**Background**

We equip assembly plants with internal transport. Several customers want loaded parts racks moved without a driver. We need a lifting-platform AGV cart: it drives under a rack, lifts it clear of the floor, carries it along a marked route and sets it down.

**Goals**

- Carry 500 kg, with its centre up to 100 mm off the middle of the platform in either direction.
- Fit under racks with 470 mm clear height and 740 mm between the legs. Their flat underside covers the middle 900 mm of length.
- Raise the rack's feet at least 25 mm off the floor within 10 s.
- Travel equally in both directions at 0.7 m/s laden, and turn on the spot in a 2.8 m crossing. An operator must be able to move it sideways.
- Travel laden for 2 hours on one charge.
- If it fails under a rack, two people must be able to push it clear.

**Constraints**

- On-board supply 24 V, rated power 1,250 W at most.
- The chargers press two contacts on one side at mid-length, one above the other, 25 mm apart, centred 121 mm above the floor.
- Routes are magnetic floor tape, 50 mm wide, with radio tags.
- Dry, level indoor floors with steps up to 5 mm. One mezzanine allows 1,000 kg per laden vehicle.
- Safety to ISO 3691-4.
- 60 vehicles a year, at no more than US$16,000 each in parts and labour.
- We have a general fabrication and machine shop with a paint line. Local suppliers offer castings, forgings, mouldings, extrusions, pressings, gear cutting, printed parts, heat treatment and plating.

## Design

**What the rack sets**

The parts of the empty vehicle add up to about 380 kg, so 880 kg or 8.6 kN laden. Rolling at 2% takes 173 N, and 0.3 m/s² adds 264 N, so travel needs about 440 N. The lift must raise 4.9 kN plus its own deck and table, about 0.8 kN: 5.7 kN.

The 470 mm under the rack gives a lowered deck top of 447 mm and a stroke of 60 mm. The deck is the widest part at 660 mm, which leaves 40 mm to each rack leg.

**Turning and going sideways without steering motors**

One fixed pair of drive wheels in the middle could turn on the spot. It could not go sideways, though, and it would take the space the lift and batteries need. Two steered drive wheels can do both. They take four motors as well, but of two kinds, and a steering gear for each wheel. The cost aim favours four like gearmotors.

I use two drive units, 1,300 mm apart, each free to swivel 90° either way on a crossed roller bearing. Each has two wheels on a 300 mm track, and their speed difference steers it. An encoder geared to the swivel reports the angle.

Each wheel has a 200 W servo with a brake, a 10:1 planetary box and a 3:1 spur pair. That gives 0.64 × 30 × 0.9 = 17 N m, or 4 × 17 / 0.075 = 910 N at the floor. At 100 rpm the 150 mm tyres run at 0.78 m/s. A gearmotor is 192 mm long and the side plates stand 200 mm apart, so two cannot lie in line. One lies before the axle and one behind.

**Grip that does not depend on the load**

Eight wheels fixed to a stiff frame would leave some tyres in the air. So four 100 mm castors carry the load, and springs press the drive units down. Each spring gives about 310 N (12 N/mm × 26 mm). With some 20 kg of each unit below the springs, the four tyres carry 2.9 kN and grip with about 1.45 kN at a friction of 0.5.

The springs allow 15 mm each way. Each wheel pair also rocks 3.2°, or 17 mm across the track, so both tyres keep their share. On an uneven floor with an off-centre load, one castor may take 0.55 × 5.7 = 3.1 kN, against a rating of 500 kg.

**Raising the deck from nearly flat**

A scissor lift with 700 mm arms, lying 80 mm high, starts at 6.6°. It would need 5.7 / tan 6.6° = 49 kN of push. Four screw jacks push straight up, and the batteries fit between them.

Four separate lift motors would have to be kept level electrically. I use one 400 W servo with a 4:1 box, driving all four jacks through shafts and two bevel boxes of opposite hand. At an estimated 17% overall efficiency the thrust is 1.27 × 4 × 6 × 2π / 0.005 × 0.17 = 6.5 kN, at 10.4 mm/s. The screws' lead angle of 3.6° holds the load without power. An off-centre rack puts at most 2.4 kN on one 10 kN jack.

A laden stop at 2 m/s² pushes the deck sideways with 1.2 kN. Four ground posts in bronze bushes take that with 0.07 mm of play. The table floats 1 mm each way on the jack heads, so the spindles see only friction.

The deck is a 4 mm plate on 50 × 25 × 2 tube. With the rack on the middle 900 mm, bending at mid-length is 2.45 kN × (415 − 225) = 466 N m. On the two side tubes alone that is 102 MPa, or about 135 MPa in one of them with the load 100 mm to its side.

**A welded frame with seats the weld cannot pull**

At 60 a year, press tools and casting patterns would not pay. The frame is sawn 40 × 40 × 3 steel tube, welded. Skins and covers are 2 mm sheet, laser-cut and folded, so holes and outlines come from one blank. Thin sheet and tube also keep the mass down for the mezzanine.

Welding distorts, so no bearing seat is welded in. The swivel bearings sit in milled aluminium pads, screwed under the finished frame on peelable shims. Jacks and post guides stand on shims too. Side plates are milled with both bores in one set-up, which holds the gear centres. Hubs, axles and housings are turned. The gear guards are printed in nylon, since 240 a year does not justify a mould.

**Stopping**

A laser scanner in a slot at each end stops the vehicle from full speed. When its field has to be short, the safety controller allows only 0.1 m/s and the bumper is the safeguard. The bumper moves 26 mm, the first 20 mm against soft springs. From 0.1 m/s I estimate 4 mm to trip, or 6 mm when a corner is hit, 10 mm of delay and 3.0 mm of braking. That is 19.0 mm at worst, close to the soft 20 mm, and is to be tested. Switches sense the bumper at home, so a bent or missing bumper also stops the vehicle.

**Power and moving cables**

Two 12 V, 65 Ah lead batteries give 1,560 Wh. Lithium would be lighter but dearer, and the mass limit does not call for it. Laden travel takes about 194 W and the controls up to 120 W. At 60% discharge that is 936 / 314 = 3.0 hours.

Six cables per drive unit pass through the hollow swivel and hang in a free loop 550 mm long. A quarter turn twists them 90 / 0.55 = 164° per metre, against a rating of 180°.

Motors, jacks, bevel boxes, bearings, castors, drives, scanners and safety units are bought.

**Assembly and rescue**

The body is welded and painted first. Drive units go in from below. The lift is set down from the motor outward, each unit sliding 17 mm into its coupling. Batteries, electrical plates, covers, table and deck follow from above.

A hold-to-run button releases the wheel brakes so that the vehicle can be pushed. With no power at all, a screw in each swivel draws the wheels 10 mm off the floor in about 17 turns, and the vehicle rolls on its castors. The screws lie under service covers, with only 90 mm of room below the deck.

**Check against the brief**

- 500 kg, 100 mm off centre: met for the jacks, at 2.4 kN against 10 kN, but not yet shown for the castors. With the drive wheels drawn up on an uneven floor, one castor may take 4.6 kN. That is 470 kg, 70 kg too much for a 400 kg castor, so the castors are rated at 500 kg. They must be no taller than 128 mm, as the cables above need the height. Each sweeps a radius of 88 mm, and the skin is 93 mm away. The 6% in hand is to be checked once the vehicle is weighed; if it is used up, the vehicle must be lightened or a stronger castor of that height found. The frame's bending has still to be worked out, with 4.6 kN on one castor. Lift thrust has 14% in hand, but only at the estimated efficiency, so it is to be tested. Deck and table bending is to be load-tested. A rack bearing only on the deck's ends is not covered.
- Rack fit: met, 23 mm above and 40 mm each side.
- Feet 25 mm up in 10 s: met, 507 − 470 = 37 mm, with the full stroke in 5.8 s plus ramps.
- 0.7 m/s both ways: met, 0.78 m/s.
- Turning in 2.8 m: the vehicle itself has room, at under 2.47 m across the corners, but the flank scanners' field must still be shown to fit. The carried rack's outline isn't given and must be asked of the buyer. The swivels then stand at their 90° stops, with no angle in hand, so the stop screws must move further round from the stop pin, within the 99° that the cables' twist rating allows.
- Sideways: met, at 0.1 m/s with a button held. Nothing senses the flanks, so turning on the spot needs its own risk assessment. Each flank must get a safety scanner that stops the turn, with a laden field that leaves out the legs of the carried rack. What those legs hide, the room for the field in a 2.8 m crossing and the cost have to be worked out.
- 2 hours' travel: 3.0 hours estimated, to be tested.
- Pushing clear: 173 N of rolling drag estimated, plus the drag of four gearmotors; to be tested, as is working a key on the wheel screws in their 90 mm of room.
- 24 V, 1,250 W: met. Travel draws 4 × 11 A × 24 V + 120 W = 1,176 W; the deck lifts only at a standstill.
- Charger contacts: met, two copper bars at that height and pitch.
- Tape and tags: four tape sensors 25 mm above the floor and one tag reader; to be tested.
- 5 mm steps: missed at rated torque. With the load 100 mm towards them, two castors need about 1.5 kN against 910 N. Peak torque can use at most 1.45 kN of grip, so they need momentum as well; to be tested. A 125 mm castor would take the cable space above the electronics. So the drive program must take steps with a run-up, backing off first after a stop: raising that end takes 3.1 kN × 5 mm = 16 J, and at 0.7 m/s the vehicle carries 880 × 0.7² / 2 = 216 J. At the 0.1 m/s of a short field or a sideways move it carries only 880 × 0.1² / 2 = 4.4 J, so peak torque must do most of the work there, which is to be tested too. No route may cross a step until both tests are passed. If either fails, cables and castor mounts must make room for 125 mm castors, which need about 1.3 kN.
- 1,000 kg: met on the 880 kg estimate, to be weighed.
- ISO 3691-4: not met while nothing watches the flanks; the rest is designed for it, to be assessed.
- US$16,000 at 60 a year: not costed; parts and labour must be priced before release. Four like wheel gearmotors, one lift motor, lead batteries and tool-free sheet work serve it.

Two more trade-offs stand: the underside is open, and changing a battery means taking the deck off.

**Blind flanks**

The flank scanners asked for above are not yet in the model that follows. It can't be released until the flanks are watched.

design.py (build123d, millimetres) builds the pieces and their assembly, and ends with product, the parts list, where each made piece names the folder of its shop programs. Its other words: bodies: what moves as one, the first standing still; joins: how the copies of a body hold; joints: a tree, each at 0 in the pose drawn; stops: copies that meet at the end of a range; couples: gears, screws, belts and cables; rolls: how it runs on the floor; springs: their two ends; cables: drawn only; order: each copy with the way it comes from, and how far; show: about six seconds of the product at work; along: threaded on before the wire is fixed; bends: pressed aside as the other moves; carries: the load of its use; yearly: how many are made in a year; spec: the ratings, loads, sizes and flows of such a product; drives: what moves each axis; tools: tool points with their payload. Part 1 of 5:

FILE: design.py
import math

from build123d import *


# ---------------------------------------------------------------- sizes
# Two-way lifting AGV. The nose points to -y; the tail is the nose turned half round. Sizes are given for the nose.

# Body
LENGTH, WIDTH, CORNER = 2320, 650, 40
HEM, TOP = 25, 318  # lower edge of the walls, top of the body
SKIN, BEND = 2, 2  # sheet and its inner bend radius
NOSE, WALL_X, UNDER_TOP = -LENGTH / 2, WIDTH / 2 - SKIN, TOP - SKIN
SEAM_Y = 1105  # the two halves of the shell meet here, welded and ground flush
CLEAR = {3: 3.4, 4: 4.5, 5: 5.5, 6: 6.6, 8: 9, 10: 11, 12: 13.5}  # ISO 273 clearance holes
LOCK_NUTS = {4: (7, 3.2, 5), 6: (10, 5.2, 7), 8: (13, 6.8, 9.2)}  # ISO 10511: across flats, height of the hexagon, height
WASHERS = {8: (16, 8.4, 1.6), 10: (20, 10.5, 2)}  # ISO 7089
LEAD_IN = 0.5

# Covers and hatch
COVER_W, COVER_Y, COVER_LIP, COVER_GAP = 434, 704, 16, 1
COVER_SCREWS = [(x, -y) for x in (-208, 208) for y in (810, 970, 1130)]
SERVICE_Y = (449, 703)
SERVICE_OPENING = (390, 206)
SERVICE_SCREWS = [(x, -y) for x in (-206, 206) for y in (485, 670)]
LEDGE_W, LEDGE_T, LEDGE_X, LEDGE_Y = 40, 4, 220, (790, 1150)
LEDGE_HOLES = [(x - LEDGE_X, y + sum(LEDGE_Y) / 2) for x, y in COVER_SCREWS if x > 0]
HATCH_W, HATCH_Y = 200, (-1136, -988)
FINGER_NOTCH = (80, 56, 18)  # mouth, root, depth
HATCH_FLANGE, PIVOT_SET_IN, PIVOT_DROP, PIVOT_D, PIVOT_HOLE, HATCH_HOLE = 22, 28, 13, 5, 5.2, 4.1
PIVOT_Y, PIVOT_Z = HATCH_Y[1] - PIVOT_SET_IN, TOP - PIVOT_DROP
HATCH_OPENS = round(2 * math.degrees(math.atan2(PIVOT_SET_IN + COVER_GAP, PIVOT_DROP)), 1)
WELL_X, WELL_RIM, WELL_FLOOR, WELL_BACK, WELL_LIP = 101, 126, 272, -975, 20
WELL_STUDS = [(x, -y) for x in (-116, 116) for y in (990, 1115)]
SCREEN_Y = -1067  # under the nose's hatch
SCREEN_BEZEL, SCREEN_BODY, SCREEN_HOLES = (136, 74, 4), (110, 62, 24), (124, 60)
SWITCH_Y, ISOLATOR_X, RELEASE_AT, INLET_AT = -1060, 20, (-36, -1040), (-35, -1076)  # isolator, brake release and charging socket, under the tail's hatch
INLET_D, INLET_HOLE, INLET_L, INLET_NUT = 24, 24.3, 26, (27, 4)
ISOLATOR_FLANGE, ISOLATOR_D, ISOLATOR_HOLES = 66, 48, (52, 52)
SWITCH_TOP, SWITCH_OPENING, SWITCH_LEG, SWITCH_FOOT = (132, 80), (108, 68), (-1075, -1040), 18
GASKET_T, GASKET_SQUEEZED = 6, 4.5
SWITCH_Z = WELL_FLOOR - SKIN - GASKET_SQUEEZED
CLINCH = {3: (4.2, 6.3, 1.5), 4: (5.4, 7.9, 2)}  # shank, body and height of self-clinching nuts

# Control panel
RECESS_W, RECESS_Z, RECESS_R, PANEL_LEAN = 350, (185, 263), 6, 35
RECESS_DEPTH = (RECESS_Z[1] - RECESS_Z[0]) * math.tan(math.radians(PANEL_LEAN))
PANEL_LIP, CHEEK_MARGIN = 15, 8
CONTROL_PITCH, CONTROL_ROW, EYE_AT = 61, 33, (-92, 15)  # across, and up the leaning face
HOLE_22, HOLE_19, HOLE_12 = 22.3, 19.2, 12.2  # IEC 60947-5-1 panel holes
CHEEK_RING, RING_HOLE = (NOSE + 18, 239), 16

# Scanner slot and the window under it
SLOT_W, SLOT_Z = 510, (98, 124)
SLOT_END, SLOT_DEPTH, SLOT_THROAT, SLOT_ROOF_T, SLOT_PLATE_DEPTH = 16, 70, 32, 4, 86
SCANNER_D, SCANNER_Y = 54, NOSE + 33
SCANNER_BODY, SCANNER_SCREWS = (60, 60, 35), [(x, NOSE + 76) for x in (-38, 38)]
WINDOW, WINDOW_Z = (36, 18), 77
WINDOW_STUD_X = 30

# Bumper
BUMPER_Z, BUMPER_PROUD, BUMPER_W, BUMPER_BACK, BUMPER_PLAY = (27, 39), 30, 638, 47, 2
BUMPER_TAPER, BUMPER_LAP = 10, 8  # the wings turn in and end inside the side walls, so that they can't butt on them however the bumper floats or swings
BUMPER_TRAVEL, BUMPER_WING, BUMPER_T, BUMPER_FLANGE_W, BUMPER_FLANGE_Z = 26, NOSE + 25, 3, 440, 68
BUFFER, BUFFER_STUD, BUFFER_X, BUFFER_Z = (40, 35), 23, 195, 52  # rubber buffers take the last 6 of the stroke, and begin before a wall meets the emergency stop
HORN_W, HORN_X = 60, 270  # two horns of the plate end the stroke on the sill, while the bumper is still proud of the shell
BUMPER_PIN_X, BUMPER_PIN_Z, BUMPER_PIN_D, BUMPER_PIN_L = 150, 56, 8, 100
PIN_PLATE, PIN_SLOT, SILL_HOLE = (36, 26, 5), (12, 8.2), 14  # the pins swing in the slots when a corner is hit
BUMPER_SPRING = dict(wire=1.2, outer=12.5, active_coils=13, free_length=68)  # 22 N each
BUMPER_SWITCH, BUMPER_SWITCH_HOLES = (40, 26, 12), [(0, -8), (0, 8)]
BUMPER_SWITCH_X, BUMPER_SWITCH_Z, BUMPER_SWITCH_GAP = 110, 54, 2.5  # two safety switches stand before the flange, and are on only while it is at home
HOLDER_T, HOLDER_SLOT_PITCH, HOLDER_SETTING = 3, 20, 3

# Side windows
PORT, PORT_Z, PORT_SCREWS = (100, 56), 121, (144, 56)
PORT_PLATE, BLANK_T, BLOCK_T, BLOCK_POCKET, POCKET_R = (164, 76), 5, 30, 23, 6
BAR, BAR_PITCH = (88, 20, 15), 25
BAR_SCREW_PITCH, BAR_THREAD = 50, 11  # blind, so that the charging face stays whole
SLEEVE_D, SLEEVE_HOLE, SLEEVE_L = 12, 12.5, BLOCK_T - BLOCK_POCKET + 1  # stands proud of the block, so that lug, sleeve and bar are clamped metal to metal
LUG, LUG_TUBE, LUG_ANGLE, LUG_WASHER = (10, 6.4, 1.7), (5.5, 3.8, 10, 18), 30, (11.8, 6.1, 1.6)  # palm; tube, its bore, start and end; DIN 127 washer

# Antenna
ANTENNA_AT, ANTENNA_H, ANTENNA_FOOT = (-252, -750), 115, 30
ANTENNA_HOLE_AT, ANTENNA_HOLE = (-276, -821), 8

# Coaming and deck
COAMING_L, COAMING_W, COAMING_TOP = 894, 586, 385
LIFT_OPENING = (566, 882)
COAMING_NOTCH = (70, 10)  # leaves 25 for a finger under the ears of the lift table
DECK_L, DECK_W, DECK_TOP, MAT_T, MAT_R = 1456, 660, 447, 8, 6
DECK_T, RIB_W, RIB_H, RIB_WALL, RIB_R = 4, 50, 25, 2, 3
DECK_UNDER = DECK_TOP - MAT_T - DECK_T
TABLE_TOP = DECK_UNDER - RIB_H
DECK_SCREWS, DECK_WASHER, DECK_HOLE = (270, 950), (24, 8.4, 2), 25  # ISO 7093 washers
RIB_Y = (-415, -140, 140, 415)
BOSS_D = 36

# Frame of square tube
TUBE, TUBE_WALL, TUBE_R, VENT, PAD_T = 40, 3, 6, 4, 8
RAIL_X, LOW_Z, HIGH_Z = WALL_X - TUBE / 2, 50, UNDER_TOP - TUBE / 2
UPPER_RAIL_L, LOWER_RAIL_L = LENGTH - 2 * CORNER, 1640
CROSS_L, POST_L = 2 * RAIL_X - TUBE, HIGH_Z - LOW_Z - TUBE
BED_TUBE_Y, BED_TUBE_HOLE, TRAY_TUBE_Y, SILL_Y = (301, 401), 10, 130, 1040
POST_Y = (*BED_TUBE_Y, LOWER_RAIL_L / 2 - TUBE / 2, SILL_Y)
BUMPER_FLANGE_Y = -SILL_Y + TUBE / 2 + PIN_PLATE[2] - BUMPER_PIN_L
BUMPER_SPRING_L = BUMPER_PIN_L - TUBE - 2 * PIN_PLATE[2] - WASHERS[8][2]
BUMPER_SWITCH_Y, SILL_TOP = BUMPER_FLANGE_Y - BUMPER_T - BUMPER_SWITCH_GAP - BUMPER_SWITCH[2], LOW_Z + TUBE / 2
HOLDER_SCREWS = [(side * BUMPER_SWITCH_X + s * HOLDER_SLOT_PITCH / 2, 0) for side in (-1, 1) for s in (-1, 1)]

# Castors
CASTOR_X, CASTOR_Y, CASTOR_H, CASTOR_D, CASTOR_W, CASTOR_TRAIL = 230, 925, 128, 100, 40, 36
CASTOR_PLATE, CASTOR_HOLES, CASTOR_RACE = (100, 110, 4), (80, 80), 70
CASTOR_TUBE_Z = CASTOR_H + PAD_T + TUBE / 2
HANGER_L = HIGH_Z - CASTOR_TUBE_Z

# Drive unit
UNIT_Y, UNIT_TUBE_Y = 650, 115
UNIT_BOSS_X, UNIT_BOSS_D, UNIT_BOSS_COLLAR, PAD_SHIM = 95, 20, (26, 2), (20, 10.5, 1)  # the shims are peeled until the pad lies on all four bosses
WHEEL_D, WHEEL_W, TRACK, RIM_D = 150, 40, 300, 120
AXLE_Z = WHEEL_D / 2
MODULE, BACKLASH, WHEEL_TEETH, PINION_TEETH, SWIVEL_TEETH = 1.5, 0.1, 72, 24, 88
MOTOR_OFFSET, ENCODER_OFFSET = MODULE * (WHEEL_TEETH + PINION_TEETH) / 2, MODULE * (SWIVEL_TEETH + PINION_TEETH) / 2
SIDE_X, SIDE_T, SIDE_L, SIDE_Z = 100, 10, 220, (31, 106)
SIDE_END_HOLES, SIDE_THREAD = (38, 68, 98), 11
DOWEL_D, DOWEL_L, DOWEL_AT, DOWEL_DEPTH = 5, 20, (53, 83), 10
DOWEL_SLOT = (DOWEL_D + 1, DOWEL_D + 0.03)  # the upper dowel locates a side plate; the lower, in this upright slot of the end plate, keeps it plumb
GEAR_X, GEAR_W, GEAR_PILOT, GEAR_PCD, GEAR_SCREWS = 112, 16, 66, 86, 6
HUB_BORE, HUB_SPIGOT_L, HUB_SINK, HUB_SINK_D, HUB_WINDOW = 46, 6, 24, 11, 18
WHEEL_BEARING, BEARING_SEAT, BEARING_X = (25, 52, 15), 51.98, 129  # 6205-2RS in an N7 seat
CIRCLIP = (55, 2.15, 2)  # DIN 472 for a 52 bore: groove, its width, ring
STUB_D, STUB_FLANGE, STUB_FLANGE_T, STUB_PCD, STUB_THREAD = 32, 60, 6, 46, 18
AXLE_WASHER = (32, 3)
GEARBOX_PILOT, GEARBOX_PCD, GEARBOX_SINK, GEARBOX_SINK_D = 40, 52, 5.5, 9  # 60 mm planetary gearbox face
SERVO, GEARBOX_L, SERVO_L, SERVO_PLUGS = 60, 68, 124, (-25, -60)
SHAFT_D, KEY_W, KEY_L, KEY_SEAT, KEY_SEAT_W, KEY_WAY = 14, 5, 16, 3, 4.98, 2.3  # DIN 6885 key 5 x 5 in a P9 seat
PINION_X, PINION_BORE_L, PINION_SINK_D, PINION_WASHER = 111, 11, 20, (18, 2)
GUARD_ROOM, GUARD_WALL, GUARD_FACE, GUARD_PLAY, GUARD_EAR, GUARD_SCREWS = 2, 2.5, 1.5, 0.75, (20, 3), [(-68, 0), (78, -34)]
ROCKER_Z, ROCKER_PIN_DEPTH, ROCKER_PLAY = 122, 27, 0.2  # the wheels rock about a fore-and-aft axis
ROCKER_PIN, ROCKER_PIN_SEAT = (12.01, 40), 11.97  # a 12 m6 dowel, pressed into a hole that is reamed under size
ROCKER_BUSH = (12, 14, 12, 20, 1)  # bore, outside, length, flange, its thickness
CARRIER_T, CARRIER_BEAM, CARRIER_SPINE, CARRIER_SEAT = 20, 24, 26, 36
CARRIER_Z, CARRIER_TOP, CARRIER_L = ROCKER_Z - CARRIER_T / 2, ROCKER_Z + CARRIER_T / 2, SIDE_L - 2 * (ROCKER_BUSH[4] + ROCKER_PLAY)
END_PLATE_W, END_PLATE_Z, END_PLATE_T, END_PLATE_PEAK = 232, (20, 140), 12, 32
TAPE_SENSOR, TAPE_SENSOR_Z, TAPE_SENSOR_HOLES = (160, 25, 25), 25, 140
ROD_PITCH, ROD_D, ROD_L, ROD_ACCESS, SPRING_TRAVEL = (180, 160), 16, 100, 28, 15
CARRIER_TIP = (ROD_PITCH[0] + CARRIER_SEAT) / 2  # a side plate meets the carrier here at each end of the rocking
ROCK = round(math.degrees(math.asin((ROCKER_Z - SIDE_Z[1]) / math.hypot(CARRIER_TIP, CARRIER_T / 2)) - math.atan2(CARRIER_T / 2, CARRIER_TIP)), 2)
ROD_GUIDE_D, ROD_GUIDE_BORE, ROD_GUIDE_FLANGE, GREASE_WELL = 24, 16.2, (36, 3), (17, 5)
ROD_GUIDE_Z, ROD_GUIDE_L = CARRIER_TOP + SPRING_TRAVEL, ROD_L - 2 * SPRING_TRAVEL  # so long that the rods slide under full traction
TURRET_Z, TURRET_T, TURRET_RIM, TURRET_NOTCH = 202, 10, 20, (130, 40)
UNIT_SPRING, UNIT_SPRING_L = dict(wire=4, outer=34, active_coils=8, free_length=93), TURRET_Z - ROD_GUIDE_FLANGE[1] - CARRIER_TOP  # 310 N each
SLEW, SLEW_PITCH, SLEW_PCD, SLEW_SCREWS, SLEW_SINK = (55, 120, 15), 85, (65, 105), 8, 5.4  # crossed roller bearing RU85
SWIVEL_PAD, SWIVEL_PAD_R, SWIVEL_PAD_HOLE, SLEW_RECESS = (220, 260, 14), 10, 92, 5
SWIVEL_PAD_TOP = UNDER_TOP - TUBE - UNIT_BOSS_COLLAR[1] - PAD_SHIM[2]
SWIVEL_PAD_Z = SWIVEL_PAD_TOP - SWIVEL_PAD[2]
SLEW_SEAT, SLEW_Z, SWIVEL_HUB_Z = SLEW[1] + 0.04, SWIVEL_PAD_Z + SLEW_RECESS - SLEW[2], TURRET_Z + TURRET_T
SWIVEL_HUB_D, SWIVEL_HUB_BORE, SWIVEL_HUB_STEP, SWIVEL_HUB_L, SWIVEL_SPIGOT = 78, 48, 42, SLEW_Z - SWIVEL_HUB_Z, 5
SWIVEL_GEAR = (SWIVEL_HUB_L - 9, SWIVEL_HUB_L - 1)
CABLE_GUIDE_D, CABLE_GUIDE_FOOT, CABLE_GUIDE_TUBE, CABLE_GUIDE_SET_Z = SWIVEL_HUB_BORE - 0.4, 15, (24, 21, 57), 8
CABLE_R, UNIT_CABLES = 16.5, (5, 8, 5, 5, 8, 5)  # encoder, motor and tape sensor, for each side
CLIP_D, CLIP_W, CLIP_T, CLIP_BEND, CLIP_HOLE, CLIP_HX, CLIP_END, CLIP_X = 20, 12, 1.4, 1, 5.3, 18, 24, -200  # nylon P-clip, and where its screw stands
WHEEL_LIFT, WHEEL_LIFT_L, WHEEL_LIFT_GAP = 10, 130, SPRING_TRAVEL + 1  # turned in, this screw draws the wheels off the floor, and a dead vehicle rolls on its castors
SWIVEL_RANGE, STOP_R, STOP_D, STOP_L, STOP_THREAD = 90, 86, 30, SWIVEL_PAD_Z - SWIVEL_HUB_Z - 2, 22
ENCODER_D, ENCODER_H, ENCODER_PILOT, ENCODER_PILOT_H, ENCODER_PCD, ENCODER_SHAFT, ENCODER_SHAFT_L = 38, 34, 20, 3, 28, 6, 15
ENCODER_POCKET, ENCODER_FLOOR = 39, 2
ENCODER_PLUGS, ENCODER_PLUG_Z = (-7, 7), 20  # for steering, and for the safety controller
ENCODER_PINION_W, ENCODER_PINION_L, ENCODER_PINION_HUB, ENCODER_SET_Z, SET_SCREW_L = 6, 14, 18, 10, 6
ENCODER_Z = SWIVEL_PAD_Z + ENCODER_FLOOR
ENCODER_PINION_Z = ENCODER_Z - ENCODER_PILOT_H - 1 - ENCODER_PINION_L

# Lift
STROKE, OVERRUN = 60, 2
BED_TOP, BED_L, SHAFT_H = 250, 850, 35
BED_WINDOW, BED_WINDOW_X = (186, 380), 143
BED_MOTOR_HOLE, BED_GUIDE_HOLE, BED_LIGHTENING = 60.5, 40, (80, 50, 95, 355)
JACK_SLOT, SLIDE_IN = 36.4, 17  # each unit is set down so far out, and slid into its coupling
BED_GROMMET, BED_GROMMET_AT = (22, 16, 25), (38, 230)
JACK_X, JACK_Y, WORM_OFFSET, JACK_RATIO, JACK_LEAD, SPINDLE_D = 200, 355, 30, 6, 5, 28
JACK_FOOT, JACK_HOLES, JACK_STUB = (100, 120, 12), [(x, y) for x in (-38, 38) for y in (-38, 62)], 64
JACK_HEAD, JACK_HEAD_T, JACK_HEAD_PCD = 76, 10, 56
THRUST_WASHER, HEAD_SHOULDER, HEAD_FLOAT = (44, 26, 1.5), (10, 10), 1  # the table floats on each jack's head, so that only the posts take side loads
SHIM_T, JACK_SHIM, GUIDE_SHIM = 1, (16, 8.4), (12, 6.4)  # one under each screw, peeled until jacks and guides stand plumb on the welded bed within 0.6 mm a metre
SHIM_TOP, JACK_SHAFT_H = BED_TOP + SHIM_T, SHAFT_H - SHIM_T
BEVEL_Y, BOX, BOX_FOOT, BOX_HOLES, BOX_STUB, BEVEL_INPUT = JACK_Y - WORM_OFFSET, 70, (76, 116, 8), (56, 96), 62, 68
BOX_DOWEL_X, BOX_DOWEL_L = 14, 16  # in the foot, on the side of the gear: a box of the wrong hand can't be pinned
LIFT_MOTOR_L, COUPLING_D, COUPLING_L, COUPLING_SPIDER, KEY_SET_IN = 150, 32, 44, 12, 10
SHAFT_GAP = COUPLING_SPIDER + 1
MAIN_SHAFT_L = BEVEL_Y - BEVEL_INPUT - BOX_STUB - 2 * SHAFT_GAP
CROSS_SHAFT_L = JACK_X - JACK_STUB - BOX_STUB - 2 * SHAFT_GAP
GUIDE_X, GUIDE_Y, GUIDE_BUSH, BUSH_OVERSIZE = 215, 238, (25, 32, 25, 39, 3.5), 0.05  # bore, outside (r7), length, flange, its thickness
HOUSING_D, HOUSING_L, HOUSING_FLANGE, HOUSING_FLANGE_T, HOUSING_PCD = 44, 100, 74, 8, 59
TABLE_Z = TABLE_TOP - PAD_T
SOCKET_D, SOCKET_FLOOR, SOCKET_L = 45, 6, TABLE_Z - SHIM_TOP - HOUSING_L - GUIDE_BUSH[4] - OVERRUN
GUIDE_Z = BED_TOP - PAD_T - STROKE - OVERRUN
GUIDE_D = 24.93  # 25 d7: a running fit in its bush, and closer than that of the jacks' spindles
GUIDE_L, GUIDE_THREAD = TABLE_Z - SOCKET_FLOOR - GUIDE_Z, 26
GUIDE_WASHER = (50, 6)
TABLE_W, TABLE_L, TABLE_EAR, TABLE_WINDOWS = 556, 876, 60, [(0, 480, 400), (-340, 280, 120), (340, 280, 120)]
SKIRT_T, SKIRT_H, SKIRT_FLANGE = 1.5, 100, 22
SKIRT_SIDE_HOLES, SKIRT_END_HOLES, SKIRT_HOLE_IN = (-320, 0, 320), (-200, 200), 14
LIMIT_X, LIMIT_Y, LIMIT_Z, LIMIT_T, LIMIT_W, LIMIT_FOOT, LIMIT_HOLES = 110, 230, 290, 3, 50, 34, 34
PROX_D, PROX_L, PROX_HOLE, PROX_NUT = 18, 80, 18.5, (24, 4)  # M18 inductive switch, IEC 60947-5-2
LIMIT_REACH, LIMIT_SETTING, FLAG_GAP, FLAG_W, FLAG_OFFSET = 35, 4, 4, 20, 30
LIMIT_SWITCH_Z = (LIMIT_Z - FLAG_W / 2, LIMIT_Z + STROKE + FLAG_W / 2)  # where the edges of the flag stand at the ends of the stroke

# Batteries and electrical plates
BATTERY, BATTERY_X, BATTERY_POLES, POLE_H, POLE_THREAD = (166, 350, 174), 143, (45, 140), 10, 12
BATTERY_HANDLE, BATTERY_HANDLE_Y = (104, 36, 8), 165
TRAY_Z, TRAY_H, TRAY_PLAY = LOW_Z + TUBE / 2, 40, 1.5
STRAP_X, STRAP_Y, STRAP_W, STRAP_T, STRAP_SPACER = (36, 250), 95, 24, 5, (17, 6.4, 3)
STRAP_PAD_L, STRAP_PAD_T, STRAP_Z = 150, 10, BED_TOP + STRAP_SPACER[2]  # the foam is squeezed to 7
READER, READER_HOLES, READER_PLATE = (80, 80, 38), 62, (90, 280, 5)
READER_SCREWS = [(s * READER_HOLES / 2, s * READER_HOLES / 2) for s in (-1, 1)]
BEARER, BEARER_X, GEAR_PLATE_Y = (30, 230, 6), 182, -955
GEAR_PLATE, GEAR_PLATE_SCREWS = (392, 240, 5), (-1060, -965)
BEARER_HOLES = [(0, y - GEAR_PLATE_Y) for y in GEAR_PLATE_SCREWS]
GEAR_PLATE_Z = CASTOR_TUBE_Z + TUBE / 2 + BEARER[2]
GEAR_Z = GEAR_PLATE_Z + GEAR_PLATE[2]
WHEEL_DRIVE, WHEEL_DRIVE_AT = (130, 80, 36), (-90, -882)
LIFT_DRIVE, LIFT_DRIVE_AT = (96, 56, 32), (106, -975)
CONTACTOR, CONTACTOR_AT = (36, 40, 36), [(106, -1040), (154, -1040), (14, -985)]
RESISTOR, RESISTOR_AT = (22, 16, 12), (60, -1020)
FUSE, FUSE_REACH = (22, 22, 30), 32
SOUNDER, SOUNDER_AT = (44, 44, 28), (80, -1000)
EAR, EAR_T = 12, 3  # fixing ears of the bought boxes
DIN_RAIL_L, DIN_RAIL_AT, DIN_RAIL_HOLES = 180, (90, -885), 150  # IEC 60715 top-hat rail 35 x 7.5
BLOCK_X, BREAKER_X, MODULE_X = 22.5, [54 + 18 * k for k in range(5)], 157.5  # on the tail's rail
CONVERTER_X, RADIO_X, SAFETY_X = 20, 65, 135  # on the nose's rail
TROUGH, TROUGH_LIP, TROUGH_WALL, TROUGH_Z = (30, 805, 30), 20, 1.5, 161
BOARD, BOARD_AT, BOARD_HOLES, STANDOFF = (140, 90, 1.6), (-90, -990), [(x, y) for x in (-65, 0, 65) for y in (-40, 40)], (4.2, 12)
BOARD_Z, BOARD_CORNER = GEAR_PLATE_Z + STANDOFF[1], 3
BOARD_PLUGS = {"J1": (-50, 36), "J2": (-32, 36), "J3": (-14, 36), "J4": (18, 36), "J5": (42, 36),
               "J6": (-46, -36), "J7": (-22, -36), "J8": (18, -36), "J9": (46, -36)}

HEADS = {3: (5.5, 2.5), 4: (7, 3), 5: (8.5, 4), 6: (10, 5), 8: (13, 6), 10: (16, 8), 12: (18, 10)}  # ISO 4762: head, key
DOMES = {4: (7.6, 2.2, 2.5), 5: (9.5, 2.75, 3)}  # ISO 7380: head, its height, key
PITCH = {3: 0.5, 4: 0.7, 5: 0.8, 6: 1, 8: 1.25, 10: 1.5, 12: 1.75}

# Half sections of the turned pieces: (radius, height) or (radius, height, chamfer), up the outside and down the inside
HUB_FACE, HUB_END, CIRCLIP_X = GEAR_X + GEAR_W, (TRACK + WHEEL_W) / 2, BEARING_X + 2 * WHEEL_BEARING[2]
HUB_SPIGOT_END = HUB_FACE - HUB_SPIGOT_L
WHEEL_HUB_SECTION = [(HUB_BORE / 2, HUB_SPIGOT_END, LEAD_IN), (GEAR_PILOT / 2 - 0.02, HUB_SPIGOT_END, LEAD_IN), (GEAR_PILOT / 2 - 0.02, HUB_FACE), (RIM_D / 2 + 2, HUB_FACE),
                     (RIM_D / 2 + 2, HUB_END - WHEEL_W), (RIM_D / 2 - 0.08, HUB_END - WHEEL_W), (RIM_D / 2 - 0.08, HUB_END, 1), (BEARING_SEAT / 2, HUB_END, 1),
                     (BEARING_SEAT / 2, BEARING_X), (HUB_BORE / 2, BEARING_X)]
WHEEL_GEAR_SECTION = [(GEAR_PILOT / 2, 0, LEAD_IN), (MODULE * (WHEEL_TEETH / 2 + 1), 0), (MODULE * (WHEEL_TEETH / 2 + 1), GEAR_W), (GEAR_PILOT / 2, GEAR_W, 1)]
PINION_SECTION = [(SHAFT_D / 2, 0, LEAD_IN), (MODULE * (PINION_TEETH / 2 + 1), 0), (MODULE * (PINION_TEETH / 2 + 1), GEAR_W), (PINION_SINK_D / 2, GEAR_W, LEAD_IN),
                  (PINION_SINK_D / 2, PINION_BORE_L), (SHAFT_D / 2, PINION_BORE_L)]
STUB_END = CIRCLIP_X - 0.2
STUB_SECTION = [(0, SIDE_X - STUB_FLANGE_T), (STUB_FLANGE / 2, SIDE_X - STUB_FLANGE_T, LEAD_IN), (STUB_FLANGE / 2, SIDE_X, LEAD_IN), (STUB_D / 2 - 0.015, SIDE_X),
                (STUB_D / 2 - 0.015, BEARING_X, LEAD_IN), (WHEEL_BEARING[0] / 2, BEARING_X), (WHEEL_BEARING[0] / 2, STUB_END, 1), (0, STUB_END)]
SWIVEL_HUB_SECTION = [(SWIVEL_HUB_STEP / 2, -SWIVEL_SPIGOT, 1.5), (SLEW[0] / 2 - 0.015, -SWIVEL_SPIGOT, LEAD_IN), (SLEW[0] / 2 - 0.015, 0), (SWIVEL_HUB_D / 2, 0, LEAD_IN),
                      (SWIVEL_HUB_D / 2, SWIVEL_GEAR[0]), (MODULE * (SWIVEL_TEETH / 2 + 1), SWIVEL_GEAR[0]), (MODULE * (SWIVEL_TEETH / 2 + 1), SWIVEL_GEAR[1]),
                      (SWIVEL_HUB_D / 2, SWIVEL_GEAR[1]), (SWIVEL_HUB_D / 2, SWIVEL_HUB_L), (SLEW[0] / 2 - 0.015, SWIVEL_HUB_L),
                      (SLEW[0] / 2 - 0.015, SWIVEL_HUB_L + SWIVEL_SPIGOT, LEAD_IN), (SWIVEL_HUB_BORE / 2, SWIVEL_HUB_L + SWIVEL_SPIGOT, 1.5),
                      (SWIVEL_HUB_BORE / 2, 0), (SWIVEL_HUB_STEP / 2, 0, LEAD_IN)]
UNIT_BOSS_SECTION = [(10 / 2, -UNIT_BOSS_COLLAR[1]), (UNIT_BOSS_COLLAR[0] / 2, -UNIT_BOSS_COLLAR[1]), (UNIT_BOSS_COLLAR[0] / 2, 0), (UNIT_BOSS_D / 2 - 0.05, 0),
                     (UNIT_BOSS_D / 2 - 0.05, TUBE, 1.5), (10 / 2, TUBE)]
SLEEVE_SECTION = [(CLEAR[6] / 2, 0), (SLEEVE_D / 2, 0), (SLEEVE_D / 2, SLEEVE_L, 0.3), (CLEAR[6] / 2, SLEEVE_L)]
ENCODER_PINION_SECTION = [(ENCODER_SHAFT / 2, 0), (MODULE * (PINION_TEETH / 2 + 1), 0), (MODULE * (PINION_TEETH / 2 + 1), ENCODER_PINION_W), (ENCODER_PINION_HUB / 2, ENCODER_PINION_W),
                          (ENCODER_PINION_HUB / 2, ENCODER_PINION_L, LEAD_IN), (ENCODER_SHAFT / 2, ENCODER_PINION_L, LEAD_IN)]
HOUSING_SECTION = [(GUIDE_BUSH[1] / 2, 0, LEAD_IN), (HOUSING_FLANGE / 2, 0, LEAD_IN), (HOUSING_FLANGE / 2, HOUSING_FLANGE_T, LEAD_IN), (HOUSING_D / 2, HOUSING_FLANGE_T),
                   (HOUSING_D / 2, HOUSING_L, 1), (GUIDE_BUSH[1] / 2, HOUSING_L, LEAD_IN)]
SOCKET_SECTION = [(GUIDE_BUSH[0] / 2, 0, 1), (SOCKET_D / 2, 0, 1), (SOCKET_D / 2, SOCKET_L, LEAD_IN), (CLEAR[12] / 2, SOCKET_L, LEAD_IN),
                  (CLEAR[12] / 2, SOCKET_L - SOCKET_FLOOR), (GUIDE_BUSH[0] / 2, SOCKET_L - SOCKET_FLOOR)]
BOSS_SECTION = [(CLEAR[8] / 2, 0, LEAD_IN), (BOSS_D / 2, 0, LEAD_IN), (BOSS_D / 2, RIB_H, LEAD_IN), (CLEAR[8] / 2, RIB_H, LEAD_IN)]
ROD_SEAT = TURRET_Z - ROD_GUIDE_Z
ROD_GUIDE_SECTION = [(ROD_GUIDE_BORE / 2, 0, LEAD_IN), (ROD_GUIDE_D / 2, 0, 1), (ROD_GUIDE_D / 2, ROD_SEAT - ROD_GUIDE_FLANGE[1]), (ROD_GUIDE_FLANGE[0] / 2, ROD_SEAT - ROD_GUIDE_FLANGE[1]),
                     (ROD_GUIDE_FLANGE[0] / 2, ROD_SEAT), (ROD_GUIDE_D / 2 + 0.03, ROD_SEAT), (ROD_GUIDE_D / 2 + 0.03, ROD_SEAT + TURRET_T), (ROD_GUIDE_D / 2 - 0.25, ROD_SEAT + TURRET_T + 1),
                     (ROD_GUIDE_D / 2 - 0.25, ROD_GUIDE_L, LEAD_IN), (GREASE_WELL[0] / 2, ROD_GUIDE_L, LEAD_IN), (GREASE_WELL[0] / 2, ROD_GUIDE_L - GREASE_WELL[1]),
                     (ROD_GUIDE_BORE / 2, ROD_GUIDE_L - GREASE_WELL[1])]
STOP_SECTION = [(0, 0), (STOP_D / 2, 0, LEAD_IN), (STOP_D / 2, STOP_L, LEAD_IN), (0, STOP_L)]
GUIDE_SECTION = [(0, 0), (GUIDE_D / 2, 0, 1), (GUIDE_D / 2, GUIDE_L, 1), (0, GUIDE_L)]


# ---------------------------------------------------------------- sketches that several pieces use
ON, UNDER = (Align.CENTER, Align.CENTER, Align.MIN), (Align.CENTER, Align.CENTER, Align.MAX)


def grid(width, height):
    return [(x * width / 2, y * height / 2) for x in (-1, 1) for y in (-1, 1)]


def circle_of(diameter, count, start=0):
    return [(diameter / 2 * math.cos(a), diameter / 2 * math.sin(a)) for a in (math.radians(start + 360 * k / count) for k in range(count))]


def chamfered(section):
    """The corner points of a half section, with its chamfers cut."""
    points = []
    for k, (r, z, *size) in enumerate(section):
        for toward in (section[k - 1], section[(k + 1) % len(section)]) if size else ():
            share = size[0] / math.dist((r, z), toward[:2])
            points.append((r + (toward[0] - r) * share, z + (toward[1] - z) * share))
        points += [] if size else [(r, z)]
    return points


def half_section(section):
    with BuildSketch(Plane.XZ, mode=Mode.PRIVATE) as sketch:
        with BuildLine():
            Polyline(*chamfered(section), close=True)
        make_face()
    return sketch.sketch


def bent_strip(plane, path, thickness=SKIN, radius=BEND):
    """Section of bent sheet: path runs along one face, and the metal lies to its left."""
    points = [Vector(*p) for p in path]
    lefts = [Vector(0, 0, 1).cross((b - a).normalized()) for a, b in zip(points, points[1:])]
    mitres = [lefts[0], *((a + b) / (1 + a.dot(b)) for a, b in zip(lefts, lefts[1:])), lefts[-1]]
    backs = [p + m * thickness for p, m in zip(points, mitres)]
    with BuildSketch(plane, mode=Mode.PRIVATE) as sketch:
        with BuildLine():
            Polyline(*points, *backs[::-1], close=True)
        make_face()
        for k, (a, b) in enumerate(zip(lefts, lefts[1:]), 1):
            inner, outer = (backs[k], points[k]) if a.cross(b).Z > 0 else (points[k], backs[k])
            fillet(sketch.vertices().sort_by_distance(inner)[0], radius)
            fillet(sketch.vertices().sort_by_distance(outer)[0], radius + thickness)
    return sketch.sketch


def tooth_gaps(plane, teeth):
    """The gaps of a 20 degree involute spur gear, with a tooth on +X."""
    pitch, pressure = MODULE * teeth / 2, math.radians(20)
    base, root, tip = pitch * math.cos(pressure), pitch - 1.25 * MODULE, pitch + MODULE
    involute = lambda a: math.tan(a) - a
    half_gap = lambda r: (math.pi * MODULE / 2 + BACKLASH) / (2 * pitch) - involute(pressure) + involute(math.acos(min(base / r, 1)))
    flank = lambda r, side: (r * math.cos(half_gap(r)), side * r * math.sin(half_gap(r)))
    with BuildSketch(mode=Mode.PRIVATE) as gap:
        with BuildLine():
            for side in (-1, 1):
                start = max(base, root + 0.3)
                Line(flank(root, side), flank(start, side))
                ThreePointArc(flank(start, side), flank((start + tip) / 2, side), flank(tip + 0.4, side))
            Line(flank(root, -1), flank(root, 1))
            Line(flank(tip + 0.4, -1), flank(tip + 0.4, 1))
        make_face()
    with BuildSketch(plane, mode=Mode.PRIVATE) as sketch:
        with PolarLocations(0, teeth, start_angle=180 / teeth):
            add(gap.sketch)
    return sketch.sketch


# ---------------------------------------------------------------- frame
def square_tube(length, vented=False):
    with BuildPart() as tube:
        with BuildSketch(Plane.YZ):
            RectangleRounded(TUBE, TUBE, TUBE_R)
            RectangleRounded(TUBE - 2 * TUBE_WALL, TUBE - 2 * TUBE_WALL, TUBE_R - TUBE_WALL, mode=Mode.SUBTRACT)
        extrude(amount=length / 2, both=True)
        if vented:
            with Locations((0, 0, -TUBE / 2)):
                Cylinder(VENT / 2, 3 * TUBE_WALL, mode=Mode.SUBTRACT)
    return tube.part


def make_upper_rail():
    return square_tube(UPPER_RAIL_L)


def make_lower_rail():
    return square_tube(LOWER_RAIL_L)


def make_post():
    return square_tube(POST_L, vented=True)


def make_hanger():
    return square_tube(HANGER_L)


def make_cross_tube():
    return square_tube(CROSS_L, vented=True)


def make_unit_tube():
    with BuildPart() as tube:
        add(square_tube(CROSS_L))
        with GridLocations(2 * UNIT_BOSS_X, 1, 2, 1):
            Hole(UNIT_BOSS_D / 2)
        with Locations((CLIP_X, 0, -TUBE / 2)):
            Cylinder(5 / 2, 3 * TUBE_WALL, mode=Mode.SUBTRACT)  # takes the cable clip, and vents the tube
    return tube.part


def make_unit_boss():
    """Tapped right through: the swivel pad is screwed on from below, and an eye bolt for the crane goes in from above."""
    return turned(UNIT_BOSS_SECTION)


BED_TUBE_HOLES = [(side * JACK_X + x, BED_TUBE_Y[1] - JACK_Y + y) for side in (-1, 1) for x, y in JACK_HOLES[::2]]


def make_bed_tube():
    with BuildPart() as tube:
        add(square_tube(CROSS_L, vented=True))
        with Locations(*[(x, y, TUBE / 2) for x, y in BED_TUBE_HOLES]):
            Hole(BED_TUBE_HOLE / 2, 2 * TUBE_WALL)  # room for the tips of the jacks' screws
    return tube.part


def make_sill():
    with BuildPart() as sill:
        add(square_tube(2 * WALL_X))
        with BuildSketch(Plane.XZ):
            with Locations(*[(x, BUMPER_PIN_Z - LOW_Z) for x in (-BUMPER_PIN_X, BUMPER_PIN_X)]):
                Circle(SILL_HOLE / 2)
        extrude(amount=TUBE, both=True, mode=Mode.SUBTRACT)
        with Locations(*[(x, y, TUBE / 2) for x, y in HOLDER_SCREWS]):
            Hole(4 / 2, 2 * TUBE_WALL)
    return sill.part


def make_pin_plate():
    with BuildPart() as plate:
        with BuildSketch():
            RectangleRounded(*PIN_PLATE[:2], 3)
            SlotOverall(*PIN_SLOT, mode=Mode.SUBTRACT)
        extrude(amount=PIN_PLATE[2])
    return plate.part


def flat_plate(size, holes, diameter, corner=3):
    with BuildPart() as plate:
        with BuildSketch():
            RectangleRounded(size[0], size[1], corner)
        extrude(amount=size[2])
        if holes:
            with Locations(*holes):
                Hole(diameter / 2)
    return plate.part


def make_castor_pad():
    return flat_plate((*CASTOR_PLATE[:2], PAD_T), grid(*CASTOR_HOLES), 8, corner=6)


JACKS_AT = [(x * turn, -JACK_Y * turn, turn) for turn in (1, -1) for x in (-JACK_X, JACK_X)]
GUIDES_AT = grid(2 * GUIDE_X, 2 * GUIDE_Y)
BED_M8 = [(x + u * turn, y + v * turn) for x, y, turn in JACKS_AT for u, v in JACK_HOLES]
BOX_SCREWS = [(u, y + v) for y in (-BEVEL_Y, 0, BEVEL_Y) for u, v in grid(*BOX_HOLES)]
BOX_DOWELS = [(BOX_DOWEL_X, s * (BEVEL_Y + BOX_HOLES[1] / 2)) for s in (-1, 1)]
HOUSING_SCREWS = [(x + u, y + v) for x, y in GUIDES_AT for u, v in circle_of(HOUSING_PCD, 4, 45)]
STRAP_SCREWS = [(x * turn, STRAP_Y * turn) for turn in (1, -1) for x in STRAP_X]
LIMIT_SCREWS = [(LIMIT_X + LIMIT_FOOT - 10, LIMIT_Y + y) for y in (-LIMIT_HOLES / 2, LIMIT_HOLES / 2)]
BED_M6 = BOX_SCREWS + HOUSING_SCREWS + STRAP_SCREWS + LIMIT_SCREWS


def make_lift_bed():
    with BuildPart() as bed:
        with BuildSketch():
            RectangleRounded(CROSS_L - 20, BED_L - 20, 10)
            with GridLocations(2 * BED_WINDOW_X, 1, 2, 1):
                RectangleRounded(*BED_WINDOW, 10, mode=Mode.SUBTRACT)  # the batteries come out through these
            RectangleRounded(BED_MOTOR_HOLE, BED_MOTOR_HOLE, 4, mode=Mode.SUBTRACT)
            with GridLocations(2 * BED_LIGHTENING[2], 2 * BED_LIGHTENING[3], 2, 2):
                RectangleRounded(*BED_LIGHTENING[:2], 15, mode=Mode.SUBTRACT)
            with GridLocations(2 * JACK_X + SLIDE_IN, 2 * JACK_Y, 2, 2):
                SlotCenterToCenter(SLIDE_IN, JACK_SLOT, mode=Mode.SUBTRACT)  # the inner end locates the jack by its guard tube
            with Locations(*GUIDES_AT):
                Circle(BED_GUIDE_HOLE / 2, mode=Mode.SUBTRACT)
            with Locations(BED_GROMMET_AT):
                Circle(BED_GROMMET[0] / 2, mode=Mode.SUBTRACT)
        extrude(amount=PAD_T)
        with Locations(*BED_M8):
            Hole(8 / 2)
        with Locations(*BED_M6):
            Hole(6 / 2)
        with Locations(*BOX_DOWELS):
            Hole(DOWEL_D / 2)
    return bed.part


def make_battery_tray():
    x, y = BATTERY[0] / 2 + TRAY_PLAY + SKIN, BATTERY[1] / 2 + TRAY_PLAY + SKIN
    with BuildPart() as tray:
        extrude(bent_strip(Plane.XZ, [(-x, TRAY_H), (-x, 0), (x, 0), (x, TRAY_H)]), amount=y - SKIN - BEND - 1, both=True)
        extrude(bent_strip(Plane.YZ, [(-y, TRAY_H), (-y, 0), (y, 0), (y, TRAY_H)]), amount=x - SKIN - BEND - 1, both=True)
    return tray.part


def make_reader_plate():
    return flat_plate(READER_PLATE, READER_SCREWS, 5)


def make_bearer():
    return flat_plate(BEARER, BEARER_HOLES, 6)


# ---------------------------------------------------------------- skin
def make_shell():
    """One side wall with one end."""
    x = WIDTH / 2
    with BuildPart() as shell:
        extrude(bent_strip(Plane.XY.offset(HEM), [(-x, SEAM_Y), (-x, NOSE), (x, NOSE), (x, -SEAM_Y)], radius=CORNER - SKIN), amount=UNDER_TOP - HEM, dir=(0, 0, 1))
        with BuildSketch(Plane.YZ.offset(-x)):
            with Locations((0, PORT_Z)):
                RectangleRounded(*PORT, 2)
                with GridLocations(*PORT_SCREWS, 2, 2):
                    Circle(CLEAR[5] / 2)
        extrude(amount=SKIN, mode=Mode.SUBTRACT)
        with BuildSketch(Plane.XZ.offset(-NOSE)):
            with Locations((0, sum(RECESS_Z) / 2)):
                RectangleRounded(RECESS_W, RECESS_Z[1] - RECESS_Z[0], RECESS_R)
            with Locations((0, sum(SLOT_Z) / 2)):
                RectangleRounded(SLOT_W, SLOT_Z[1] - SLOT_Z[0], 1)
            with Locations((0, WINDOW_Z)):
                RectangleRounded(*WINDOW, 1)
                with GridLocations(2 * WINDOW_STUD_X, 1, 2, 1):
                    Circle(4 / 2)
            with Locations((0, TOP)):
                Rectangle(COVER_W + 2 * COVER_GAP, 2 * (COVER_LIP + COVER_GAP))  # takes the cover's lip
        extrude(amount=-SKIN, mode=Mode.SUBTRACT)
        with Locations((0, NOSE + BUMPER_BACK, BUMPER_Z[1] + BUMPER_PLAY)):
            Box(2 * WIDTH, 2 * CORNER, BUMPER_Z[1], align=(Align.CENTER, Align.MAX, Align.MAX), mode=Mode.SUBTRACT)  # the bumper slides in here
    return shell.part


def make_top_plate():
    with BuildPart() as plate:
        with BuildSketch():
            RectangleRounded(WIDTH, LENGTH, CORNER)
            RectangleRounded(*LIFT_OPENING, 8, mode=Mode.SUBTRACT)
            with GridLocations(1, LENGTH, 1, 2):
                Rectangle(COVER_W + 2 * COVER_GAP, LENGTH - 2 * (COVER_Y - COVER_GAP), mode=Mode.SUBTRACT)
            with GridLocations(1, sum(SERVICE_Y), 1, 2):
                RectangleRounded(*SERVICE_OPENING, 10, mode=Mode.SUBTRACT)
            with Locations(*[(x, y * end) for x, y in SERVICE_SCREWS for end in (1, -1)]):
                Circle(CLINCH[4][0] / 2, mode=Mode.SUBTRACT)
            with Locations(ANTENNA_HOLE_AT):
                Circle(ANTENNA_HOLE / 2, mode=Mode.SUBTRACT)
        extrude(amount=SKIN)
    return plate.part


def make_ledge():
    return flat_plate((LEDGE_W, LEDGE_Y[1] - LEDGE_Y[0], LEDGE_T), LEDGE_HOLES, 4)


def make_coaming():
    x, y = COAMING_W / 2, COAMING_L / 2
    with BuildPart() as coaming:
        extrude(bent_strip(Plane.XY, [(0, -y), (x, -y), (x, y), (0, y)]), amount=COAMING_TOP - TOP, dir=(0, 0, 1))
        with Locations((DECK_SCREWS[0] / 2, 0, COAMING_TOP - TOP)):
            Box(COAMING_NOTCH[0], 2 * COAMING_L, COAMING_NOTCH[1], align=UNDER, mode=Mode.SUBTRACT)
    return coaming.part


PANEL_FACE = Plane((0, NOSE + SKIN, RECESS_Z[0]), (1, 0, 0), (0, -math.cos(math.radians(PANEL_LEAN)), math.sin(math.radians(PANEL_LEAN))))
CONTROLS = {name: (k * CONTROL_PITCH, CONTROL_ROW) for k, name in enumerate(("stop", "start", "emergency", "reset", "key"), -2)}


def make_panel():
    y = NOSE + SKIN
    with BuildPart() as panel:
        extrude(bent_strip(Plane.YZ, [(y, RECESS_Z[1]), (y + RECESS_DEPTH, RECESS_Z[1]), (y, RECESS_Z[0]), (y, RECESS_Z[0] - PANEL_LIP)]), amount=RECESS_W / 2, both=True)
        with BuildSketch(PANEL_FACE):
            with Locations(CONTROLS["emergency"], CONTROLS["key"]):
                Circle(HOLE_22 / 2)
            with Locations(CONTROLS["stop"], CONTROLS["start"], CONTROLS["reset"]):
                Circle(HOLE_19 / 2)
            with Locations(EYE_AT):
                Circle(HOLE_12 / 2)
        extrude(amount=-SKIN, mode=Mode.SUBTRACT)
    return panel.part

def make_cheek():
    y, low, high = NOSE + SKIN, RECESS_Z[0] - PANEL_LIP, RECESS_Z[1] + CHEEK_MARGIN
    with BuildPart() as cheek:
        with BuildSketch():
            Polygon((y, low), (y + CHEEK_MARGIN, low), (y + RECESS_DEPTH + CHEEK_MARGIN, RECESS_Z[1] - CHEEK_MARGIN), (y + RECESS_DEPTH + CHEEK_MARGIN, high - 2), (y, high - 2), align=None)
            with Locations(CHEEK_RING):
                Circle(RING_HOLE / 2, mode=Mode.SUBTRACT)
        extrude(amount=SKIN)
    return cheek.part


def slot_plate_outline():
    x, y = SLOT_W / 2 + 8, NOSE + SKIN
    with BuildSketch(mode=Mode.PRIVATE) as outline:
        Polygon((-x, y), (x, y), (x, NOSE + SLOT_END + 8), (2 * SLOT_THROAT, NOSE + SLOT_PLATE_DEPTH), (-2 * SLOT_THROAT, NOSE + SLOT_PLATE_DEPTH), (-x, NOSE + SLOT_END + 8), align=None)
    return outline.sketch


def make_slot_floor():
    with BuildPart() as floor:
        extrude(slot_plate_outline(), amount=SKIN)
    return floor.part


def make_slot_roof():
    with BuildPart() as roof:
        extrude(slot_plate_outline(), amount=SLOT_ROOF_T)
        with BuildSketch():
            SlotCenterPoint((0, SCANNER_Y + SLOT_PLATE_DEPTH), (0, SCANNER_Y), SCANNER_D + 1)  # the scanner slides in from behind
        extrude(amount=SLOT_ROOF_T, mode=Mode.SUBTRACT)
        with Locations(*SCANNER_SCREWS):
            Hole(4 / 2)
    return roof.part


def make_slot_wall():
    with BuildPart() as wall:
        extrude(bent_strip(Plane.XY, [(SLOT_THROAT, NOSE + SLOT_DEPTH), (SLOT_W / 2, NOSE + SLOT_END), (SLOT_W / 2, NOSE + SKIN)]), amount=(SLOT_Z[1] - SLOT_Z[0]) / 2, both=True)
    return wall.part


# ---------------------------------------------------------------- covers, hatch, bumper, side plates
def make_nose_cover():
    with BuildPart() as cover:
        extrude(bent_strip(Plane.YZ, [(-COVER_Y, TOP), (NOSE, TOP), (NOSE, TOP - COVER_LIP)]), amount=COVER_W / 2, both=True)
        with BuildSketch(Plane.XY.offset(UNDER_TOP)):
            with Locations((0, sum(HATCH_Y) / 2)):
                RectangleRounded(HATCH_W + 2 * COVER_GAP, HATCH_Y[1] - HATCH_Y[0] + 2 * COVER_GAP, 1)
            with Locations(*COVER_SCREWS):
                Circle(CLEAR[4] / 2)
            with Locations(*WELL_STUDS):
                Circle(4 / 2)
        extrude(amount=SKIN, mode=Mode.SUBTRACT)
    return cover.part


def make_service_cover():
    return flat_plate((COVER_W, SERVICE_Y[1] - SERVICE_Y[0], SKIN), [(x, y + sum(SERVICE_Y) / 2) for x, y in SERVICE_SCREWS], CLEAR[4])


def make_hatch():
    x, (mouth, root, depth), front = HATCH_W / 2, FINGER_NOTCH, HATCH_Y[0]
    with BuildPart() as hatch:
        extrude(bent_strip(Plane.XZ.offset(-HATCH_Y[1]), [(x, TOP - HATCH_FLANGE), (x, TOP), (-x, TOP), (-x, TOP - HATCH_FLANGE)]), amount=HATCH_Y[1] - front, dir=(0, -1, 0))
        with BuildSketch(Plane.XY.offset(UNDER_TOP)):
            Polygon((-mouth / 2, front), (mouth / 2, front), (root / 2, front + depth), (-root / 2, front + depth), align=None)
        extrude(amount=SKIN, mode=Mode.SUBTRACT)
        with Locations((0, PIVOT_Y, PIVOT_Z)):
            Cylinder(HATCH_HOLE / 2, 2 * HATCH_W, rotation=(0, 90, 0), mode=Mode.SUBTRACT)
    return hatch.part


def hatch_well():
    """The tray under a hatch. Its front wall is what the shut hatch lies on; the lip at its back keeps spills and dropped things off the electrics."""
    front, relief, under = HATCH_Y[0] + 1, SKIN + BEND + 1, WELL_FLOOR - SKIN
    section = [(WELL_RIM, UNDER_TOP), (WELL_X, UNDER_TOP), (WELL_X, WELL_FLOOR), (-WELL_X, WELL_FLOOR), (-WELL_X, UNDER_TOP), (-WELL_RIM, UNDER_TOP)]
    with BuildPart() as well:
        extrude(bent_strip(Plane.XZ.offset(relief - WELL_BACK), section), amount=WELL_BACK - front - 2 * relief, dir=(0, -1, 0))
        extrude(bent_strip(Plane.YZ, [(front, UNDER_TOP), (front, under), (WELL_BACK, under), (WELL_BACK, WELL_FLOOR + WELL_LIP)]), amount=HATCH_W / 2 - relief, both=True)
        with Locations((0, WELL_BACK, under + relief)):  # the lip reaches both sides, and its corners are filled with seam sealer
            Box(2 * (WELL_X + SKIN), SKIN, WELL_LIP + SKIN - relief, align=(Align.CENTER, Align.MAX, Align.MIN))
        with Locations((0, PIVOT_Y, PIVOT_Z)):
            Cylinder(PIVOT_HOLE / 2, 2 * HATCH_W, rotation=(0, 90, 0), mode=Mode.SUBTRACT)
        with Locations(*[(x, y, UNDER_TOP) for x, y in WELL_STUDS]):
            Hole(CLEAR[4] / 2)
    return well.part


def make_screen_well():
    with BuildPart() as well:
        add(hatch_well())
        with BuildSketch(Plane.XY.offset(WELL_FLOOR)):
            with Locations((0, SCREEN_Y)):
                RectangleRounded(SCREEN_BODY[0] + 1, SCREEN_BODY[1] + 1, 1)
                with GridLocations(*SCREEN_HOLES, 2, 2):
                    Circle(CLINCH[3][0] / 2)
        extrude(amount=-SKIN, mode=Mode.SUBTRACT)
    return well.part


def make_isolator_well():
    """It lifts off over the switches, which stay on the frame with their leads."""
    with BuildPart() as well:
        add(hatch_well())
        with BuildSketch(Plane.XY.offset(WELL_FLOOR)):
            with Locations((0, SWITCH_Y)):
                RectangleRounded(*SWITCH_OPENING, 4)
        extrude(amount=-SKIN, mode=Mode.SUBTRACT)
    return well.part


BUMPER_R, BUMPER_FRONT, BUMPER_END = CORNER - SKIN, NOSE - BUMPER_PROUD + SKIN, NOSE + BUMPER_BACK + BUMPER_LAP  # inside the strip
BUMPER_X = BUMPER_W / 2 - CORNER + BUMPER_R * math.tan(math.radians(90 + BUMPER_TAPER) / 2)
BUMPER_END_X = BUMPER_X - (BUMPER_END - BUMPER_FRONT) * math.tan(math.radians(BUMPER_TAPER))
BUMPER_PATH = [(BUMPER_END_X, BUMPER_END), (BUMPER_X, BUMPER_FRONT), (-BUMPER_X, BUMPER_FRONT), (-BUMPER_END_X, BUMPER_END)]


def make_bumper_strip():
    with BuildPart() as strip:
        extrude(bent_strip(Plane.XY.offset(BUMPER_Z[0]), BUMPER_PATH, radius=BUMPER_R), amount=BUMPER_Z[1] - BUMPER_Z[0], dir=(0, 0, 1))
    return strip.part


def make_bumper_plate():
    z, horn_end = BUMPER_Z[1] - BUMPER_T, -SILL_Y - TUBE / 2 - BUMPER_TRAVEL
    with BuildPart() as plate:
        with BuildSketch(Plane.XY.offset(z)) as outline:
            Polygon(*BUMPER_PATH[::-1], align=None)
            fillet(outline.vertices().group_by(Axis.Y)[0], BUMPER_R)
            with Locations((0, BUMPER_WING)):
                Rectangle(2 * HORN_X - HORN_W, horn_end - BUMPER_WING, align=(Align.CENTER, Align.MIN), mode=Mode.SUBTRACT)
            with Locations((-HORN_X, horn_end), (HORN_X, horn_end)):
                RectangleRounded(HORN_W, horn_end - NOSE, BUMPER_T, align=(Align.CENTER, Align.MAX))
        extrude(amount=BUMPER_T)
        extrude(bent_strip(Plane.YZ, [(NOSE, z), (BUMPER_FLANGE_Y, z), (BUMPER_FLANGE_Y, BUMPER_FLANGE_Z)], BUMPER_T, BUMPER_T), amount=BUMPER_FLANGE_W / 2, both=True)
        with BuildSketch(Plane.XZ.offset(-BUMPER_FLANGE_Y)):
            with Locations((-BUMPER_PIN_X, BUMPER_PIN_Z), (BUMPER_PIN_X, BUMPER_PIN_Z)):
                Circle(CLEAR[6] / 2)
            with Locations((-BUFFER_X, BUFFER_Z), (BUFFER_X, BUFFER_Z)):
                Circle(CLEAR[8] / 2)
        extrude(amount=BUMPER_T, mode=Mode.SUBTRACT)
    return plate.part
